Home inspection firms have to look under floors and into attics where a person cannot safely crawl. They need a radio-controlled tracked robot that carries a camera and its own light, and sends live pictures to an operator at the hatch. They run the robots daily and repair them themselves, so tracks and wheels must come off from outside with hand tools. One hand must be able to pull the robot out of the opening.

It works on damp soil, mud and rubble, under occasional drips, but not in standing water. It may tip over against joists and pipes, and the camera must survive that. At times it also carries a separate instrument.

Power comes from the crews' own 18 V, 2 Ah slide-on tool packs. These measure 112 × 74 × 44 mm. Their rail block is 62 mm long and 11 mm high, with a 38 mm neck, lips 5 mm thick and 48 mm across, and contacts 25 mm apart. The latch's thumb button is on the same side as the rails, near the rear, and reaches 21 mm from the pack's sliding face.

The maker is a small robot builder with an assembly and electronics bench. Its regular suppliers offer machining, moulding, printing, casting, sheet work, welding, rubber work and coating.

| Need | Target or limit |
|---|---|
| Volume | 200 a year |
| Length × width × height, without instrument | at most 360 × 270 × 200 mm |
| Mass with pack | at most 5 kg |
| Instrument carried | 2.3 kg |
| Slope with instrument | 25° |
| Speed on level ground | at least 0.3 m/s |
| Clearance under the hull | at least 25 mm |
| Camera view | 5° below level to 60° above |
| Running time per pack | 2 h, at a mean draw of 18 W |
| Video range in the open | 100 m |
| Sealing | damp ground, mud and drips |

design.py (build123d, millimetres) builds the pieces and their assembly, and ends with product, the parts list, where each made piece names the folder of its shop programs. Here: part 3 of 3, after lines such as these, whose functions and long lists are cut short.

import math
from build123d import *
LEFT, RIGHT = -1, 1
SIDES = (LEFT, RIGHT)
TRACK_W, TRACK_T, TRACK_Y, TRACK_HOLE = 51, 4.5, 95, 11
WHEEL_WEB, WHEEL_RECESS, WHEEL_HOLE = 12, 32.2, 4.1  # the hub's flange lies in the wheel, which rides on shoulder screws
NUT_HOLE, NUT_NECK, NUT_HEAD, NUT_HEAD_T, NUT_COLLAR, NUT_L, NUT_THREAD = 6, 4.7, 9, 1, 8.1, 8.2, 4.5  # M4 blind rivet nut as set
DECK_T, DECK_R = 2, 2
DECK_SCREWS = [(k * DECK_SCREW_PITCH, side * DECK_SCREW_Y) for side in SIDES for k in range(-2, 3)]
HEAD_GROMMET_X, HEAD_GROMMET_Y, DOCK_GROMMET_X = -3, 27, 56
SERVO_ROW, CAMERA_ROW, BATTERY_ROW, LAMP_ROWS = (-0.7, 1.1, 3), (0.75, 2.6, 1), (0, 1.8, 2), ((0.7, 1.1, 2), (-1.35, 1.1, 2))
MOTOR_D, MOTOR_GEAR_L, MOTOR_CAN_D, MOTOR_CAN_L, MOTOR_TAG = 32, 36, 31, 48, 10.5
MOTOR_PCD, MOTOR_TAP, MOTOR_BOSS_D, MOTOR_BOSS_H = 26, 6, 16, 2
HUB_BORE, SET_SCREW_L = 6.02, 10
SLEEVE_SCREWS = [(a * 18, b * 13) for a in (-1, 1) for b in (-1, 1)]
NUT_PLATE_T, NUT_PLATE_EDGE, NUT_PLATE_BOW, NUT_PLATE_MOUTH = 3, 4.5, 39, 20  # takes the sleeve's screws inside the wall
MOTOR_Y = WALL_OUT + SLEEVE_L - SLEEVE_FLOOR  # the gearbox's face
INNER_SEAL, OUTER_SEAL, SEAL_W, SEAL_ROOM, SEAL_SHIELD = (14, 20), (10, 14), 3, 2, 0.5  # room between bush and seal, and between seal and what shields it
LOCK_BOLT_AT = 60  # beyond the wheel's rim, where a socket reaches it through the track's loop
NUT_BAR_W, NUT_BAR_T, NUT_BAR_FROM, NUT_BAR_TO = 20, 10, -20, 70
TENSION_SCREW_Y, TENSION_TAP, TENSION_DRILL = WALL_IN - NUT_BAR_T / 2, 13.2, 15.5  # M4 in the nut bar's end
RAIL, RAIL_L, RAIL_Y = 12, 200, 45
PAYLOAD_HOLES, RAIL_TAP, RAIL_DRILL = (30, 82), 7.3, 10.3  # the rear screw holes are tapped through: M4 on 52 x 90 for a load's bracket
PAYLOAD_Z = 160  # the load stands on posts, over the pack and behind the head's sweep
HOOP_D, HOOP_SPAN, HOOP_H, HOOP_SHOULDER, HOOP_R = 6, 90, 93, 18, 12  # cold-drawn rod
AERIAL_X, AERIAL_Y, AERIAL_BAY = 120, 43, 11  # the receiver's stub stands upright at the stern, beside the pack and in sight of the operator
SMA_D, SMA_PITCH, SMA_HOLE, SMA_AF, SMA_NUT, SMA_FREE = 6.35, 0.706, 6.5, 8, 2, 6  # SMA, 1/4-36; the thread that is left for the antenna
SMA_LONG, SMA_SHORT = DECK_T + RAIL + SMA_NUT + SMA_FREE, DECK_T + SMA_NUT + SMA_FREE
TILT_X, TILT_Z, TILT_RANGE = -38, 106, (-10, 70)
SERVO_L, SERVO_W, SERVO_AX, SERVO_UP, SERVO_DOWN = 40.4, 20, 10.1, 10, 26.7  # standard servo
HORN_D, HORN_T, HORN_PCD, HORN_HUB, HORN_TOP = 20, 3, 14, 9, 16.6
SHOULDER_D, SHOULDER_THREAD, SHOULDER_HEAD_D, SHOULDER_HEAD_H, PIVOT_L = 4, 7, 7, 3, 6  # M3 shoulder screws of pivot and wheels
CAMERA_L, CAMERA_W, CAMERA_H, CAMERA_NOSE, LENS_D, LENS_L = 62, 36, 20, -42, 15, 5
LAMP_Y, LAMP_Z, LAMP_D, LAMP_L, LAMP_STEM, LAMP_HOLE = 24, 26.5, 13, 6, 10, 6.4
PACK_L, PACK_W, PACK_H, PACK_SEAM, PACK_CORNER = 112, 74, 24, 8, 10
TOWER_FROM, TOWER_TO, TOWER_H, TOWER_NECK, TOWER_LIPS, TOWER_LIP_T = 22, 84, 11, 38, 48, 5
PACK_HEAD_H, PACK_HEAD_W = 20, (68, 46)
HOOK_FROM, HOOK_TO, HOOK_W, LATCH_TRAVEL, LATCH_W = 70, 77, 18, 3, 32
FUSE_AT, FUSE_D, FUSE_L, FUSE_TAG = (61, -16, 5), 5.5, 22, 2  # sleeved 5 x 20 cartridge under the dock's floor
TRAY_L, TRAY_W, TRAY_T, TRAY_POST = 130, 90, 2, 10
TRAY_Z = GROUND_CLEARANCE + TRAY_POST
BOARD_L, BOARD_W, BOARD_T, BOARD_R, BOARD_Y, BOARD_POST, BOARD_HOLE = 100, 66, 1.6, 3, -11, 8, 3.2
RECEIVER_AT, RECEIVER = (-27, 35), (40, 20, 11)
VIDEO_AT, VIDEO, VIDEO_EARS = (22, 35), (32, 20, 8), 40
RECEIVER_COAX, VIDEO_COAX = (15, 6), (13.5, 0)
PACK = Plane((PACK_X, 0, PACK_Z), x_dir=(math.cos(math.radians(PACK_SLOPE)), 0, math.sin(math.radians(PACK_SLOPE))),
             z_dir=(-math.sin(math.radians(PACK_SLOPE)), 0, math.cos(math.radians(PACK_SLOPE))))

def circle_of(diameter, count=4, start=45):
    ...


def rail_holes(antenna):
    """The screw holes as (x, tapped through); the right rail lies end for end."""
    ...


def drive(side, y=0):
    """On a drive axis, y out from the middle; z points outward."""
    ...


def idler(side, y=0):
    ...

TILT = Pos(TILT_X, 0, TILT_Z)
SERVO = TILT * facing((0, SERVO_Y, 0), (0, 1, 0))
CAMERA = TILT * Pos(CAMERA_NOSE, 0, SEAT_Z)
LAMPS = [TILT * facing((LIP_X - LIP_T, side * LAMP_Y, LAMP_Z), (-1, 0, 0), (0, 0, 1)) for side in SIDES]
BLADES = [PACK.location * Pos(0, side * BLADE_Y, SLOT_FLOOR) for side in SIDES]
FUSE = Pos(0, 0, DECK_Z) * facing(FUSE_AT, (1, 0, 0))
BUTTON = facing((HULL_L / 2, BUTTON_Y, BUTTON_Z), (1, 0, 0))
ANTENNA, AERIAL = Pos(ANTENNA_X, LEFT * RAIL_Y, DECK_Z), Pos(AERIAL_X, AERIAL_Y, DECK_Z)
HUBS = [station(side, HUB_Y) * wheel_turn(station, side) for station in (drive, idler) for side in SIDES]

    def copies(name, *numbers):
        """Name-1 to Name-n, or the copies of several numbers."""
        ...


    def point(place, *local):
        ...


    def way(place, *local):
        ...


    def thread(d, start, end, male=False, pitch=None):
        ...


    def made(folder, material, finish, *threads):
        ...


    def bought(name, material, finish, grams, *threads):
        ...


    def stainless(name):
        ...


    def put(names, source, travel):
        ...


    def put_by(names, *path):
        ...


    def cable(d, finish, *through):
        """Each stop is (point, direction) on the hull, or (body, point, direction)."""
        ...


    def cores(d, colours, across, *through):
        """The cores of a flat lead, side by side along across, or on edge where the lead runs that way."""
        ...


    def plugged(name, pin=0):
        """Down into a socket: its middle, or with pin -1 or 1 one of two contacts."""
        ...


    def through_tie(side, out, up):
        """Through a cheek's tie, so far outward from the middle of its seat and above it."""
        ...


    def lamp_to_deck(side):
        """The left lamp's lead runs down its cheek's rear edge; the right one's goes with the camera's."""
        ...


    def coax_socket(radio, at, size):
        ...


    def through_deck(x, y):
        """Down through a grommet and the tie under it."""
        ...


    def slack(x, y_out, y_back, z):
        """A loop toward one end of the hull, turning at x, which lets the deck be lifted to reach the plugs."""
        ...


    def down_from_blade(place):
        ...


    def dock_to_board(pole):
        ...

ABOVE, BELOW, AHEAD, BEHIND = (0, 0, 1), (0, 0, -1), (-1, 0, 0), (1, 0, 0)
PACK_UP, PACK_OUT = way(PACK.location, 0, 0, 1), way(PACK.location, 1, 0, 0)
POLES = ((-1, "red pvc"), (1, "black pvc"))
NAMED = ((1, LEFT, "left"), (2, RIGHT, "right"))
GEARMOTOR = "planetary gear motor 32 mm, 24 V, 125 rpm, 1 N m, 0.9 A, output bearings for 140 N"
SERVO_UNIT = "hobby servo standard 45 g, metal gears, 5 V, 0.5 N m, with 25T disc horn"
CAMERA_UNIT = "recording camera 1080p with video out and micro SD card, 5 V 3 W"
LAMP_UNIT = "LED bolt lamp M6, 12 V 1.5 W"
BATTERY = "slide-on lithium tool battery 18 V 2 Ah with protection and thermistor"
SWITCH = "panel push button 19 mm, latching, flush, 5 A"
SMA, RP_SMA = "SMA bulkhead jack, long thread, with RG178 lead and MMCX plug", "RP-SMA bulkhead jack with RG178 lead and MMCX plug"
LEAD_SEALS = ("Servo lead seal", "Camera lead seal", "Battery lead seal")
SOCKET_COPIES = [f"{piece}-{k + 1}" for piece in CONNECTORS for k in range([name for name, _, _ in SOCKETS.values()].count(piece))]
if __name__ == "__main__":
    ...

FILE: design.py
    def rail_threads(antenna):
        return [*[thread(4, (x, 0, 0), (x, 0, RAIL if through else RAIL_TAP)) for x, through in rail_holes(antenna)],
                *[thread(5, (end * RAIL_L / 2, 0, RAIL / 2), (end * HOOP_SPAN, 0, RAIL / 2)) for end in (-1, 1)],
                thread(3, (0, -RAIL / 2, RAIL / 2), (0, 0, RAIL / 2))]

    def four(name, k):
        """The k-th set of four copies."""
        return copies(name, *range(4 * k - 3, 4 * k + 1))

    def wheel_copies(k):
        return [f"Wheel-{k}", f"Sprocket-{k}", f"Wheel back-{k}", *four("Back screw", k), *four("Wheel screw", k)]

    def wheel_on(k, side):
        """The back is screwed to the sprocket on the bench; these and the outer disc then go on the hub."""
        out, inward = (0, side, 0), (0, -side, 0)
        return [{"group": f"sprocket {k}", "steps": [{"put": [f"Sprocket-{k}"]}, put(f"Wheel back-{k}", inward, 20), put(four("Back screw", k), inward, 30)]},
                put(f"@sprocket {k}", out, 40), put(f"Wheel-{k}", out, 40), put(four("Wheel screw", k), out, 40)]

    def drive_unit(k, side):
        """The gearmotor is screwed into its sleeve on the bench, and goes in through the wall; nut plate, hub and wheel follow."""
        out = (0, side, 0)
        return [
            {"group": f"gearmotor {k}", "steps": [
                {"put": [f"Motor sleeve-{k}"]}, put([f"Gearbox-{k}", f"Motor-{k}", f"Motor shaft-{k}"], (0, -side, 0), 50), put(four("Motor screw", k), out, 30)]},
            put(f"@gearmotor {k}", out, 90), put_by(f"Nut plate-{k}", (0, -side * 75, 0), (side * 12, 0, 0), (0, 0, 60)),
            put(four("Sleeve screw", k), out, 50), put(f"Drive hub-{k}", out, 40),
            *[put(f"Hub set screw-{2 * k - 1 + n}", way(HUBS[k - 1], 1 - n, n, 0), 30) for n in (0, 1)], *wheel_on(k, side)]

    def idler_unit(k, side):
        """The seals go in greased. Its two bolts are left slack until the track is set."""
        out, inward = (0, side, 0), (0, -side, 0)
        return [
            put_by(f"Nut bar-{k}", (-side * 36, 0, 0), (0, -side * 22, 0), (0, 0, 60)), put(f"Tension plate-{k}", out, 20), put(f"Lock bolt-{k}", out, 30),
            put(f"Idler axle-{k}", out, 30),
            {"group": f"idler {k}", "steps": [
                {"put": [f"Idler hub-{k}"]}, put(f"Idler bush-{k}", inward, 30), put(f"Inner seal-{k}", inward, 20),
                put(f"Thrust sleeve-{k}", out, 20), put(f"Outer seal-{k}", out, 20), *wheel_on(k + 2, side)]},
            put(f"@idler {k}", out, 60), put(f"Idler washer-{k}", out, 20), put(f"Idler bolt-{k}", out, 60)]

    def track_on(k, side):
        """The track goes over the wheels with the idler drawn 8 in; the tension screw then sets it, and both bolts are locked from the side."""
        return [{"group": f"track {k}", "steps": [{"put": copies("Track cord", 2 * k - 1, 2 * k)}, {"put": [f"Track-{k}"], "in_place": "wound"}]},
                {"put": [f"@track {k}"], "in_place": "wound"},  # laid round the wheels by hand
                put(f"Tension washer-{k}", (side, 0, 0), 10), put(f"Tension screw-{k}", (side, 0, 0), 30)]

    product = {
        "name": "Tracked crawl-space inspection robot",
        "yearly": 200,
        "pieces": {
            "Tub": made("tub", "aluminium 5052-H32", "aluminium"),
            "Side wall": made("side_wall", "aluminium 5052-H32", "aluminium"),
            "Deck flange": made("deck_flange", "aluminium 5052-H32", "aluminium"),
            "Deck gasket": made("deck_gasket", "foam", "black rubber"),  # soft closed-cell EPDM sponge, 14 to 35 kPa at a quarter squeezed
            "Deck": made("deck", "aluminium 5052-H32", "aluminium"),
            "Tray": made("tray", "aluminium 5052-H32", "aluminium"),
            "Handle": made("handle", "stainless steel 304", "stainless steel"),
            "Hoop": made("hoop", "stainless steel 304", "stainless steel"),
            "Rail": made("rail", "aluminium 6061-T6", "black anodised", *rail_threads(False)),
            "Antenna rail": made("antenna_rail", "aluminium 6061-T6", "black anodised", *rail_threads(True)),
            "Track": made("track", "rubber NR", "black rubber"),
            "Wheel": made("wheel", "HDPE", "black plastic"),
            "Sprocket": made("sprocket", "HDPE", "black plastic"),
            "Wheel back": made("wheel_back", "HDPE", "black plastic"),

            "Nut plate": made("nut_plate", "mild steel S235", "zinc steel", *[thread(3, (u, v, 0), (u, v, NUT_PLATE_T)) for u, v in SLEEVE_SCREWS]),
            "Motor sleeve": made("motor_sleeve", "aluminium 6061-T6", "aluminium"),
            "Drive hub": made("drive_hub", "aluminium 6061-T6", "aluminium"),
            "Idler hub": made("idler_hub", "aluminium 6061-T6", "aluminium"),
            "Idler axle": made("idler_axle", "stainless steel 303", "stainless steel"),
            "Thrust sleeve": made("thrust_sleeve", "stainless steel 303", "stainless steel"),
            "Tension plate": made("tension_plate", "stainless steel 304", "stainless steel"),
            "Nut bar": made("nut_bar", "mild steel S235", "zinc steel", *[thread(d, (x, 0, 0), (x, 0, -NUT_BAR_T)) for x, d in ((0, 6), (LOCK_BOLT_AT, 5))],
                            thread(4, (NUT_BAR_FROM, 0, -NUT_BAR_T / 2), (NUT_BAR_FROM + TENSION_TAP, 0, -NUT_BAR_T / 2))),
            "Tilt base": made("tilt_base", "PA12", "black plastic"),
            "Cradle": made("cradle", "aluminium 5052-H32", "black anodised"),
            "Lamp bar": made("lamp_bar", "aluminium 5052-H32", "black anodised"),
            "Camera strap": made("camera_strap", "aluminium 5052-H32", "black anodised"),
            "Camera pad": made("camera_pad", "foam", "black rubber"),  # EPDM sponge
            "Dock": made("dock", "PA12", "black plastic"),
            "Contact blade": made("contact_blade", "brass C260", "tin"),
            "Control board": made("control_board", "FR4", "green"),
            "Gearbox": bought(GEARMOTOR, "steel", "steel", 135, *[thread(3, (x, y, 0), (x, y, -MOTOR_TAP)) for x, y in circle_of(MOTOR_PCD)]),
            "Motor": bought(GEARMOTOR, "zinc steel", "grey zinc steel", 133),
            "Motor shaft": bought(GEARMOTOR, "steel C45", "steel", 7),
            "Track cord": {**bought("rubberised polyester tyre cord 1100/2, 4 turns", "polyester cord", "black rubber", 2.4), "flexible": True},
            "Idler bush": bought("flanged sintered bush 10 x 13 x 20, flange 16 x 1.5", "sintered bronze", "bronze", 8),
            **{name: bought(f"rotary shaft seal {shaft} x {seat} x {SEAL_W}, springless lip, nbr", "rubber NBR", "black rubber", grams)
               for name, (shaft, seat), grams in (("Inner seal", INNER_SEAL, 1), ("Outer seal", OUTER_SEAL, 0.5))},
            "Pivot bush": bought("flanged plain bush 4 x 5.5 x 4, flange 9.5, plastic", "filled pa6 with solid lubricant", "dark grey plastic", 0.12),
            **{name: bought(f"shoulder screw 4 x {length}, M3, stainless", "stainless steel 304", "stainless steel", grams, thread(3, (0, 0, -1.5), (0, 0, -SHOULDER_THREAD), True))
               for name, length, grams in (("Pivot screw", PIVOT_L, 1.7), ("Wheel screw", WHEEL_WEB, 2.3))},
            "Servo": bought(SERVO_UNIT, "pa6, glass-filled", "black plastic", 43),
            "Servo output": bought(SERVO_UNIT, "brass", "brass", 2, thread(3, (0, 0, HORN_TOP - 1.2), (0, 0, HORN_TOP - 7.2))),
            "Servo horn": bought(SERVO_UNIT, "aluminium", "aluminium", 2.3, *[thread(3, (x, y, HORN_TOP), (x, y, HORN_TOP - HORN_T)) for x, y in circle_of(HORN_PCD)]),
            "Camera": bought(CAMERA_UNIT, "ABS", "black plastic", 47),
            "Camera lens": bought(CAMERA_UNIT, "glass", "#10141f glass", 0.5),
            "Camera button": bought(CAMERA_UNIT, "PC", "#2a3cff plastic", 0.2),
            "Camera plug": bought("micro USB plug, angled, with power and video lead", "PVC", "black plastic", 3),
            "Lamp": bought(LAMP_UNIT, "aluminium", "black anodised", 4, thread(6, (0, 0, 0), (0, 0, -LAMP_STEM), True)),
            "Lamp lens": bought(LAMP_UNIT, "PC", "white plastic", 0.4),
            "Battery top": bought(BATTERY, "PC-ABS", "#f2b814 plastic", 130),
            "Battery base": bought(BATTERY, "PC-ABS", "black plastic", 312),
            "Battery latch": bought(BATTERY, "PC-ABS", "black plastic", 8),
            "Main switch": bought(SWITCH, "stainless steel 304", "stainless steel", 21.6, thread(19, (0, 0, 0), (0, 0, -16), True, 1)),
            "Main switch button": bought(SWITCH, "stainless steel 304", "stainless steel", 3.6),
            "Main switch nut": bought(SWITCH, "nickel brass", "nickel", 4.2, thread(19, (0, 0, -2), (0, 0, -5), False, 1)),
            "Receiver": bought("radio control receiver 2.4 GHz, 6 channels, serial output at 3.3 V, supply 5 V 0.5 W", "ABS", "black plastic", 14),
            "Video transmitter": bought("video transmitter 5.8 GHz 600 mW, 12 V 3.6 W", "aluminium", "red anodised", 16),
            "Antenna socket": bought(SMA, "brass", "gold", 7, thread(SMA_D, (0, 0, 0), (0, 0, SMA_LONG), True, SMA_PITCH)),
            "Aerial socket": bought(RP_SMA, "brass", "gold", 4, thread(SMA_D, (0, 0, 0), (0, 0, SMA_SHORT), True, SMA_PITCH)),
            **{name: bought(jack, "brass", "gold", 0.4, thread(SMA_D, (0, 0, 0), (0, 0, SMA_NUT), False, SMA_PITCH)) for name, jack in (("Antenna nut", SMA), ("Aerial nut", RP_SMA))},
            **{name: bought(f"stub antenna {kind}", "TPE", "black plastic", grams, thread(SMA_D, (0, 0, 0), (0, 0, SMA_FREE), False, SMA_PITCH))
               for name, kind, grams in (("Antenna", "5.8 GHz, SMA", 6), ("Aerial", "2.4 GHz, RP-SMA", 5))},
            "Battery socket": bought("XT30 connector, 2 ways, 15 A, header with plug", "PA6", "yellow plastic", 1.8),
            "Power socket": bought("JST VH connector, 2 ways, 10 A, header with plug", "PA6", "white plastic", 1.4),
            "Motor socket": bought("JST XH connector, 2 ways, 3 A, header with plug", "PA6", "white plastic", 0.4),
            "Signal socket": bought("JST XH connector, 3 ways, 3 A, header with plug", "PA6", "white plastic", 0.6),
            "Camera socket": bought("JST XH connector, 4 ways, 3 A, header with plug", "PA6", "white plastic", 0.8),
            "Lamp socket": bought("JST PH connector, 2 ways, 2 A, header with plug", "PA6", "white plastic", 0.2),
            "Video socket": bought("JST PH connector, 3 ways, 2 A, header with plug", "PA6", "white plastic", 0.3),
            "Motor relay": bought("board relay, sealed, 2 changeover contacts 8 A, coil 12 V 0.4 W", "PA6", "black plastic", 13),
            "Grommet": {**bought("rubber grommet, blind, for a 16 mm hole, 16 x 12, 2 mm panel, slit on one side", "rubber", "black rubber", 1.5), "flexible": True},
            # The same sealant shuts the deck's holes round the pegs, the screws and the antenna jacks
            **{name: bought("one-part polyurethane sealant, black", "polyurethane rubber", "black rubber", 0.7) for name in LEAD_SEALS},
            **{name: {**bought("cable tie 2.5 x 100, nylon, 80 N", "pa66", "black plastic", 0.15), "flexible": True} for name in ("Deck tie", "Lamp tie", "Camera tie")},
            "Lead fuse": bought("cartridge fuse 5 x 20 with wire ends, 10 A, sleeved", "ceramic", "black plastic", 1.5),
            "Handle washer": bought("large or penny washer ISO7093 M4, 12 x 1, stainless", "stainless steel 304", "stainless steel", 0.77),
            "Idler washer": bought("large or penny washer ISO7093 M6, 18 x 1.6, stainless", "stainless steel 304", "stainless steel", 2.8),
            "Tension washer": {"bought": "NYLON M4"},
            # Screws into metal and the lamps take medium thread locker, but not the tensioners' screws and bolts. The idler bolts get 5 N m.
            **{name: stainless(size) for size, names in {
                "ISO7380 M3x5": ("Horn screw", "Strap screw", "Blade screw"),
                "ISO7380 M3x6": ("Tray screw", "Board screw", "Transmitter screw", "Base screw", "Dock screw"),
                "ISO7380 M3x10": ("Sleeve screw",), "ISO10642 M3x8": ("Motor screw",),
                "ISO7380 M4x8": ("Rail screw",), "ISO7380 M4x12": ("Deck screw",), "TAPPING 2.9x13": ("Back screw",),
                "ISO7380 M4x10": ("Handle screw",), "ISO4762 M4x16": ("Tension screw",), "ISO4762 M5x12": ("Clamp screw",), "ISO4762 M5x10": ("Wheelie bar screw",),
                f"ISO4026 M4x{SET_SCREW_L}": ("Hub set screw",), "ISO4026 M3x3": ("Hoop set screw",), "ISO7045 M3x6": ("Spline screw",),
                "TAPPING 3.5x13": ("Servo screw",), "ISO4017 M5x12": ("Lock bolt",), "ISO4017 M6x55": ("Idler bolt",),
                "ISO4035 M6": ("Lamp nut",)}.items() for name in names},
            **{name: {"bought": "INSERT M3x4"} for name in ("Base insert", "Dock insert", "Blade insert")},
            "Pivot insert": {"bought": "INSERT M3x6"},
            "Deck nut": {**bought("blind rivet nut M4, flat head, sheet 0.5-3, steel", "zinc steel", "zinc steel", 1.38,
                                  thread(4, (0, 0, NUT_THREAD - NUT_L), (0, 0, -NUT_L))), "set": True},
            **{name: {"bought": "CLINCH M3"} for name in ("Tray nut", "Strap nut")},
            "Tray post": {"bought": f"STANDOFF M3x{TRAY_POST}"}, "Board post": {"bought": f"STANDOFF M3x{BOARD_POST}"},
        },
        "bodies": {
            "hull": ["Tub-1"],
            **{f"{name} drive wheel": [f"Motor shaft-{k}", f"Drive hub-{k}", *copies("Hub set screw", 2 * k - 1, 2 * k), *wheel_copies(k)] for k, _, name in NAMED},
            **{f"{name} idler wheel": [f"Idler hub-{k}", f"Idler bush-{k}", f"Inner seal-{k}", f"Outer seal-{k}", *wheel_copies(k + 2)] for k, _, name in NAMED},
            "head": ["Cradle-1", "Lamp bar-1", "Servo output-1", "Servo horn-1", "Spline screw-1", *copies("Horn screw", 4), "Pivot bush-1", "Camera-1", "Camera lens-1",
                     "Camera button-1", "Camera plug-1", "Camera pad-1", "Camera strap-1", "Lamp tie-1", "Camera tie-1",
                     *[copy for name in ("Lamp", "Lamp lens", "Lamp nut", "Strap nut", "Strap screw") for copy in copies(name, 2)]],
            "battery": ["Battery top-1", "Battery base-1"],
            "latch": ["Battery latch-1"],
            "button": ["Main switch button-1"],
        },
        "joins": [
            *[[copy, "Tub-1", "weld"] for copy in copies("Side wall", 2)],  # TIG, one tight seam down the nose, along the floor and up the stern
            *[["Deck flange-1", copy, "weld"] for copy in ("Tub-1", *copies("Side wall", 2))],  # TIG, one seam all round from above, sanded flat
            ["Lamp bar-1", "Cradle-1", "weld"],  # TIG, a fillet under the seat
            *[[f"Track-{(k + 1) // 2}", f"Track cord-{k}", "overmould"] for k in range(1, 5)],  # laid between two plies of raw rubber, and cured with them
            *[[copy, "Deck flange-1", "stake"] for copy in copies("Deck nut", len(DECK_SCREWS))],  # upset from above with a hand tool, after anodising
            ["Deck gasket-1", "Deck flange-1", "glue"],  # self-adhesive
            *[[copy, "Tub-1", "press"] for copy in copies("Tray post", 4)],
            *[[copy, "Cradle-1", "press"] for copy in copies("Strap nut", 2)],
            *[[copy, "Tray-1", "press"] for copy in copies("Board post", 4) + copies("Tray nut", 2)],
            # the knurled inserts are melted into the nylon
            *[[copy, "Tilt base-1", "press"] for copy in copies("Base insert", 4) + ["Pivot insert-1"]],
            *[[copy, "Dock-1", "press"] for copy in copies("Dock insert", 4) + copies("Blade insert", 2)],
            ["Pivot bush-1", "Cradle-1", "press"],  # its flange is shut in between cheek and base
            *[[f"{name}-{k}", f"Idler hub-{k}", "press"] for name in ("Idler bush", "Inner seal", "Outer seal") for k in (1, 2)],
            # of the sockets only the headers are soldered, and their plugs pull off
            *[[copy, "Control board-1", "solder"] for copy in (*SOCKET_COPIES, "Motor relay-1")],
            *[[copy, "Deck-1", "snap"] for copy in copies("Grommet", 3)],
            *[[f"{name}-1", f"Grommet-{k}", "glue"] for k, name in enumerate(LEAD_SEALS, 1)],
            ["Receiver-1", "Tray-1", "glue"],  # double-sided tape
            ["Camera pad-1", "Camera strap-1", "glue"],  # self-adhesive
            ["Lead fuse-1", "Dock-1", "snap"],
            *[[copy, "Cradle-1", "tie"] for copy in ("Lamp tie-1", "Camera tie-1")],
            ["Camera plug-1", "Camera-1", "press"],  # held by its sprung shell, and pulled by hand to reach the card
            ["Camera lens-1", "Camera-1", "glue"],  # cover glass, as the camera is sold
        ],
        "joints": [
            *[{"name": f"{name} drive", "type": "hinge", "on": "hull", "moves": f"{name} drive wheel", "at": point(drive(side, MOTOR_Y), 0, 0, 0), "axis": [0, -1, 0]} for _, side, name in NAMED],
            *[{"name": f"{name} idler", "type": "hinge", "on": "hull", "moves": f"{name} idler wheel", "at": point(idler(side, TRACK_Y), 0, 0, 0), "axis": [0, -1, 0]} for _, side, name in NAMED],
            {"name": "tilt", "type": "hinge", "on": "hull", "moves": "head", "at": [TILT_X, 0, TILT_Z], "axis": [0, 1, 0], "range": list(TILT_RANGE)},
            {"name": "battery", "type": "slide", "on": "hull", "moves": "battery", "at": point(PACK.location, TOWER_TO, 0, 0), "axis": PACK_OUT,
             "range": [0, 70], "comes_out": True, "after": {"latch": LATCH_TRAVEL}, "holds_by": ["Battery latch-1", "Dock-1"]},
            {"name": "latch", "type": "slide", "on": "battery", "moves": "latch", "at": point(PACK.location, PACK_L - 12, 0, -PACK_HEAD_H), "axis": PACK_UP,
             "range": [0, LATCH_TRAVEL], "holds_by": ["Battery latch-1", "Battery top-1"]},  # the pack's own spring returns it
            {"name": "main switch", "type": "slide", "on": "hull", "moves": "button", "at": point(BUTTON, 0, 0, 2), "axis": list(AHEAD), "range": [0, 2.5]},
        ],
        # The tracks are drawn unstretched; in use each idler stands 1 further out, for 25 N in each run, which then sags 8 under 5 N
        "couples": [{"follows": f"{name} idler", "drive": f"{name} drive", "between": [f"Sprocket-{k + 2}", f"Sprocket-{k}"], "belt": f"Track-{k}"} for k, _, name in NAMED],
        # On 18 V and level ground the wheels make 86 rpm, 0.43 m/s. The bridges limit each motor to 1.5 A, 1.7 N m.
        "drives": [*[{"joint": f"{name} drive", "by": [f"Gearbox-{k}", f"Motor shaft-{k}"], "rated": 1, "peak": 1.7, "speed": 516} for k, _, name in NAMED],
                   {"joint": "tilt", "by": ["Servo-1", "Servo output-1"], "rated": 0.17, "peak": 0.5, "speed": 300}],
        # It runs on the tracks that these wheels drive, and steers by their difference in speed
        "rolls": {"along": list(AHEAD), "wheels": [[f"{name} drive", f"Wheel-{k}"] for k, _, name in NAMED]},
        "tools": [{"on": "Camera-1", "at": point(CAMERA, -LENS_L, 0, CAMERA_H / 2), "payload_kg": 0},
                  {"on": "Rail-1", "at": [sum(PAYLOAD_HOLES) / 2, 0, PAYLOAD_Z], "payload_kg": 2.3}],
        "carries": [{"on": ["Rail-1", "Antenna rail-1"], "newtons": 23}],
        # Rails, all on the control board:
        #   18 V, 4.2 A peak: battery > blades > 10 A lead fuse > J1 > 5 A fuse > J2, main switch > 15 V cutoff; the switch is the stop, and cuts both drives.
        #     The pack's rails key it; a reversed supply would blow the 5 A fuse through D1.
        #   5 V, 2 A from U3: servo 1.2 A (J6), camera 0.6 A (J7), receiver 0.1 A (J5), controller
        #   12 V, 1 A from U4: lamps 2 x 0.13 A through Q2 (J8, J9), video transmitter 0.3 A through a filter (J10), motor relay K1 0.03 A
        # K1 connects each motor to its bridge while the controller holds it, above 14 V, and shorts the motor at rest.
        # Left motor: bridge U1, 1.5 A, J3. Right motor: bridge U2, 1.5 A, J4. Controller U5 reads the receiver's 3.3 V signal through buffer U7, and pulses bridges, servo and shutter.
        # The video signal runs from J7 to J10, and by coaxial leads each radio reaches its antenna. There are no brakes or encoders.
        "cables": [
            cable(1.8, "red pvc", *down_from_blade(BLADES[0]), ((37, -9, 89), (1, -0.7, 0)), (point(FUSE, 0, 0, -FUSE_L / 2 - FUSE_TAG), BEHIND)),
            cable(1.8, "red pvc", (point(FUSE, 0, 0, FUSE_L / 2 + FUSE_TAG), BEHIND), ((83, -9, 92), (0, 1, 0.2)), ((74, -1.5, 94), AHEAD), ((63, -0.9, 94), AHEAD), *dock_to_board(-1)),
            cable(1.8, "black pvc", *down_from_blade(BLADES[1]), ((37, 15, 88.5), BEHIND), ((49, 2, 93.5), (1, -0.4, 0)), *dock_to_board(1)),
            *[cable(1.8, "red pvc", (point(BUTTON, 0, pole * 4.75, -37), AHEAD), ((72, 30 + 3 * pole, 68), (-1, -0.8, 0.6)), ((51, 8 + 2 * pole, 75), (-1, -0.6, 0)), plugged("J2", pole)) for pole, _ in POLES],
            *[cable(1.8, colour, (point(drive(side, MOTOR_Y), 1.4, pole * MOTOR_TAG, -MOTOR_GEAR_L - MOTOR_CAN_L - 4.5), (side, 0, 0)),
                    ((-side * (78 + 2 * pole), y, 63), (side, -0.6, 0.6)), ((-side * 53, -26 + 2 * pole, 75), (side, -0.1, 0)), plugged(name, pole))
              for side, name, y in ((LEFT, "J3", 2), (RIGHT, "J4", -14)) for pole, colour in POLES],
            *cores(1.2, ("black", "red", "white"), BEHIND, ((RECEIVER_AT[0] - 15, RECEIVER_AT[1], TRAY_Z + TRAY_T + RECEIVER[2]), ABOVE), ((-38, 26, 70), (0.5, -1, 0)), plugged("J5")),
            *cores(1.2, ("black", "red", "yellow"), BEHIND, ((VIDEO_AT[0] - 13.5, VIDEO_AT[1], TRAY_Z + TRAY_T + VIDEO[2]), ABOVE), ((1, 25, 69), (-0.7, -1, 0)), plugged("J10")),
            cable(1.8, "brown plastic", coax_socket(VIDEO_AT, VIDEO_COAX, VIDEO), ((48, 35, 63), BEHIND), ((72, 5, 50), (0, -1, -0.1)),
                  ((72, -32, 46), (0, -1, 0)), ((50, -55, 45), AHEAD), ((20, -55, 54), ABOVE), ((35, -54, 63), BEHIND), ((62, -47, 64), (1, 0.2, 0)), (point(ANTENNA, 0, 0, -DECK_T - 8), ABOVE)),
            cable(1.8, "brown plastic", coax_socket(RECEIVER_AT, RECEIVER_COAX, RECEIVER), ((-20, 39, 64), AHEAD), *slack(-35, 38, 51, 64), ((40, 49, 68), BEHIND),
                  ((AERIAL_X - 8, AERIAL_Y, 67), BEHIND), (point(AERIAL, 0, 0, -DECK_T - 8), ABOVE)),
            *cores(1.1, ("brown", "red", "orange"), (0, 1, 0), (point(SERVO, SERVO_AX, 0, 4 - SERVO_DOWN), BEHIND), ((-21, -14, 99), (0.2, -0.1, -1)), ((-12, -21, 92), (1, -0.8, 0)),
                   *through_deck(HEAD_GROMMET_X + SERVO_ROW[0], -HEAD_GROMMET_Y), ((-10, -27, 73), (-1, -0.1, 0)), *slack(-95, -36, -11, 76), ((-53, -11, 71), (1, 0, -0.4)), plugged("J6")),
            # The camera's lead makes a loop beside the camera and is tied to the cheek, so that tilting never loads its plug. From tie to grommet 70 of it are free.
            cable(2.6, "black rubber", ("head", point(CAMERA, CAMERA_L + 3.5, 12, 10), (0, 1, 0)), ("head", point(TILT, 14, 21.5, 33), (-1, 0.05, 0)),
                  ("head", point(TILT, -15, 30, 30), (-1, 0.4, -0.15)), ("head", point(TILT, -25.5, 33.5, 20), (0, 0, -1)),
                  through_tie(RIGHT, 2.3, 0.65), ((-20, 33.5, 118), (1, -0.1, -0.4)), ((-6, 28.5, 104), (0.45, -0.15, -1)),
                  *through_deck(HEAD_GROMMET_X + CAMERA_ROW[0], HEAD_GROMMET_Y), ((-12, 28, 68), (-1, 0.2, 0)), *slack(-76, 40, 17, 77), ((-31, 17, 73), (1, 0, -0.3)), plugged("J7")),
            *[core for side, place, name, (shift, _, _), y in zip(SIDES, LAMPS, ("J8", "J9"), LAMP_ROWS, (-1, 8)) for core in cores(
                    1.1, ("black", "red"), (0, 1, 0), ("head", point(place, 0, 0, 2 - LAMP_STEM), BEHIND), *lamp_to_deck(side), *through_deck(HEAD_GROMMET_X + shift, side * HEAD_GROMMET_Y),
                    ((-10, side * 28, 71), (-1, side * 0.3, 0)), *slack(-86, side * 44, y, 72), ((-53, y, 70), (1, 0, -0.3)), plugged(name))],
        ],
        "order": [
            {"put": ["Tub-1"]}, *[put(f"Side wall-{k}", (0, side, 0), 30) for k, side, _ in NAMED],
            put("Deck flange-1", ABOVE, 20), put(copies("Deck nut", len(DECK_SCREWS)), ABOVE, 20),
            put(copies("Tray post", 4), BELOW, 20),
            put("Handle-1", BEHIND, 20),
            *[put_by(f"{name}-{k}", (-22, 0, 0), (0, -side * 12, 0), (0, 0, 30)) for name in ("Handle washer", "Handle screw") for k, side, _ in NAMED],
            put(["Main switch-1", "Main switch button-1"], BEHIND, 50), put_by("Main switch nut-1", (-38, 0, 0), (0, -10, 0), (0, 0, 60)),
            *idler_unit(1, LEFT), *idler_unit(2, RIGHT), *drive_unit(1, LEFT), *drive_unit(2, RIGHT),
            {"group": "electronics", "steps": [
                {"put": ["Tray-1"]}, put(copies("Board post", 4), BELOW, 20), put(copies("Tray nut", 2), BELOW, 10),
                {"group": "board", "steps": [{"put": ["Control board-1"]}, put([*SOCKET_COPIES, "Motor relay-1"], ABOVE, 20)]},
                put("@board", ABOVE, 20), put(copies("Board screw", 4), ABOVE, 30),
                put("Receiver-1", ABOVE, 30), put("Video transmitter-1", ABOVE, 30), put(copies("Transmitter screw", 2), ABOVE, 30)]},
            put("@electronics", ABOVE, 60), put(copies("Tray screw", 4), ABOVE, 60), put("Deck gasket-1", ABOVE, 20),
            {"group": "top", "steps": [
                {"put": ["Deck-1"]},
                {"group": "tilt unit", "steps": [
                    {"put": ["Tilt base-1"]}, put(copies("Base insert", 4), BELOW, 10), put("Pivot insert-1", (0, -1, 0), 10),
                    put(["Servo-1", "Servo output-1"], ABOVE, 30), put(copies("Servo screw", 4), (0, 1, 0), 30), put("Servo horn-1", (0, 1, 0), 10),
                    {"group": "cradle", "steps": [
                        {"put": ["Cradle-1"]}, put("Lamp bar-1", AHEAD, 10), put(copies("Strap nut", 2), BELOW, 45), put_by("Pivot bush-1", (0, 8, 0), (0, 0, -30)),
                        *[put([f"Lamp-{k}", f"Lamp lens-{k}"], AHEAD, 20) for k in (1, 2)], put_by(copies("Lamp nut", 2), (7.5, 0, 0), (0, 0, 20))]},
                    put("@cradle", ABOVE, 40), put(copies("Horn screw", 4), (0, 1, 0), 20), put("Spline screw-1", (0, 1, 0), 20), put("Pivot screw-1", (0, -1, 0), 20),
                    put(["Camera-1", "Camera lens-1", "Camera button-1"], ABOVE, 20),
                    {"group": "strap", "steps": [{"put": ["Camera strap-1"]}, put("Camera pad-1", BELOW, 30)]}, put("@strap", ABOVE, 30),
                    put(copies("Strap screw", 2), ABOVE, 30), put("Camera plug-1", BEHIND, 10),
                    *[{"put": [copy], "in_place": "tied"} for copy in ("Lamp tie-1", "Camera tie-1")]]},
                put("@tilt unit", ABOVE, 20), put(copies("Base screw", 4), BELOW, 10),
                {"group": "dock", "steps": [
                    {"put": ["Dock-1"]}, put(copies("Dock insert", 4), BELOW, 10), put(copies("Blade insert", 2), PACK_UP, 30), put("Lead fuse-1", BELOW, 15),
                    put(copies("Contact blade", 2), PACK_UP, 30), put(copies("Blade screw", 2), PACK_UP, 30)]},
                put("@dock", ABOVE, 20), put(copies("Dock screw", 4), BELOW, 10),
                *[put(copy, BELOW, 10) for copy in copies("Grommet", 3)],  # opened round the leads, whose plugs have gone through the bare holes
                {"put": [f"{name}-1" for name in LEAD_SEALS], "in_place": "poured"},
                put(["Antenna rail-1", "Rail-1"], ABOVE, 80), put(copies("Rail screw", 8), BELOW, 20),
                put("Antenna socket-1", BELOW, 30), put("Antenna nut-1", ABOVE, 30),
                put(copies("Hoop", 2), ABOVE, 80), put(copies("Clamp screw", 2), AHEAD, 50), put(copies("Wheelie bar screw", 2), BEHIND, 50),
                *[put(f"Hoop set screw-{k}", (0, side, 0), 30) for k, side, _ in NAMED],
                put("Aerial socket-1", BELOW, 30), put("Aerial nut-1", ABOVE, 30),
                *[{"put": [copy], "in_place": "tied"} for copy in copies("Deck tie", 3)]]},
            put("@top", ABOVE, 40), put(copies("Deck screw", len(DECK_SCREWS)), ABOVE, 30),  # the deck's leads are plugged in while it is held clear
            *track_on(1, LEFT), *track_on(2, RIGHT),
            put(["Antenna-1", "Aerial-1"], ABOVE, 40),
            put(["Battery top-1", "Battery base-1", "Battery latch-1"], PACK_OUT, 100),
        ],
        "show": [
            {"light": True, "seconds": 0.4},
            {"move": {"roll": 350}, "seconds": 1.6},
            {"move": {"tilt": 70}, "seconds": 1.2},
            {"move": {"tilt": -10}, "seconds": 1.2},
            {"move": {"roll": 0, "tilt": 0}, "seconds": 1.6},
        ],
        "spec": {"size": [318, 241, 184], "grams": 4100, "volts": 18, "watts": 18, "run_hours": 2},
    }
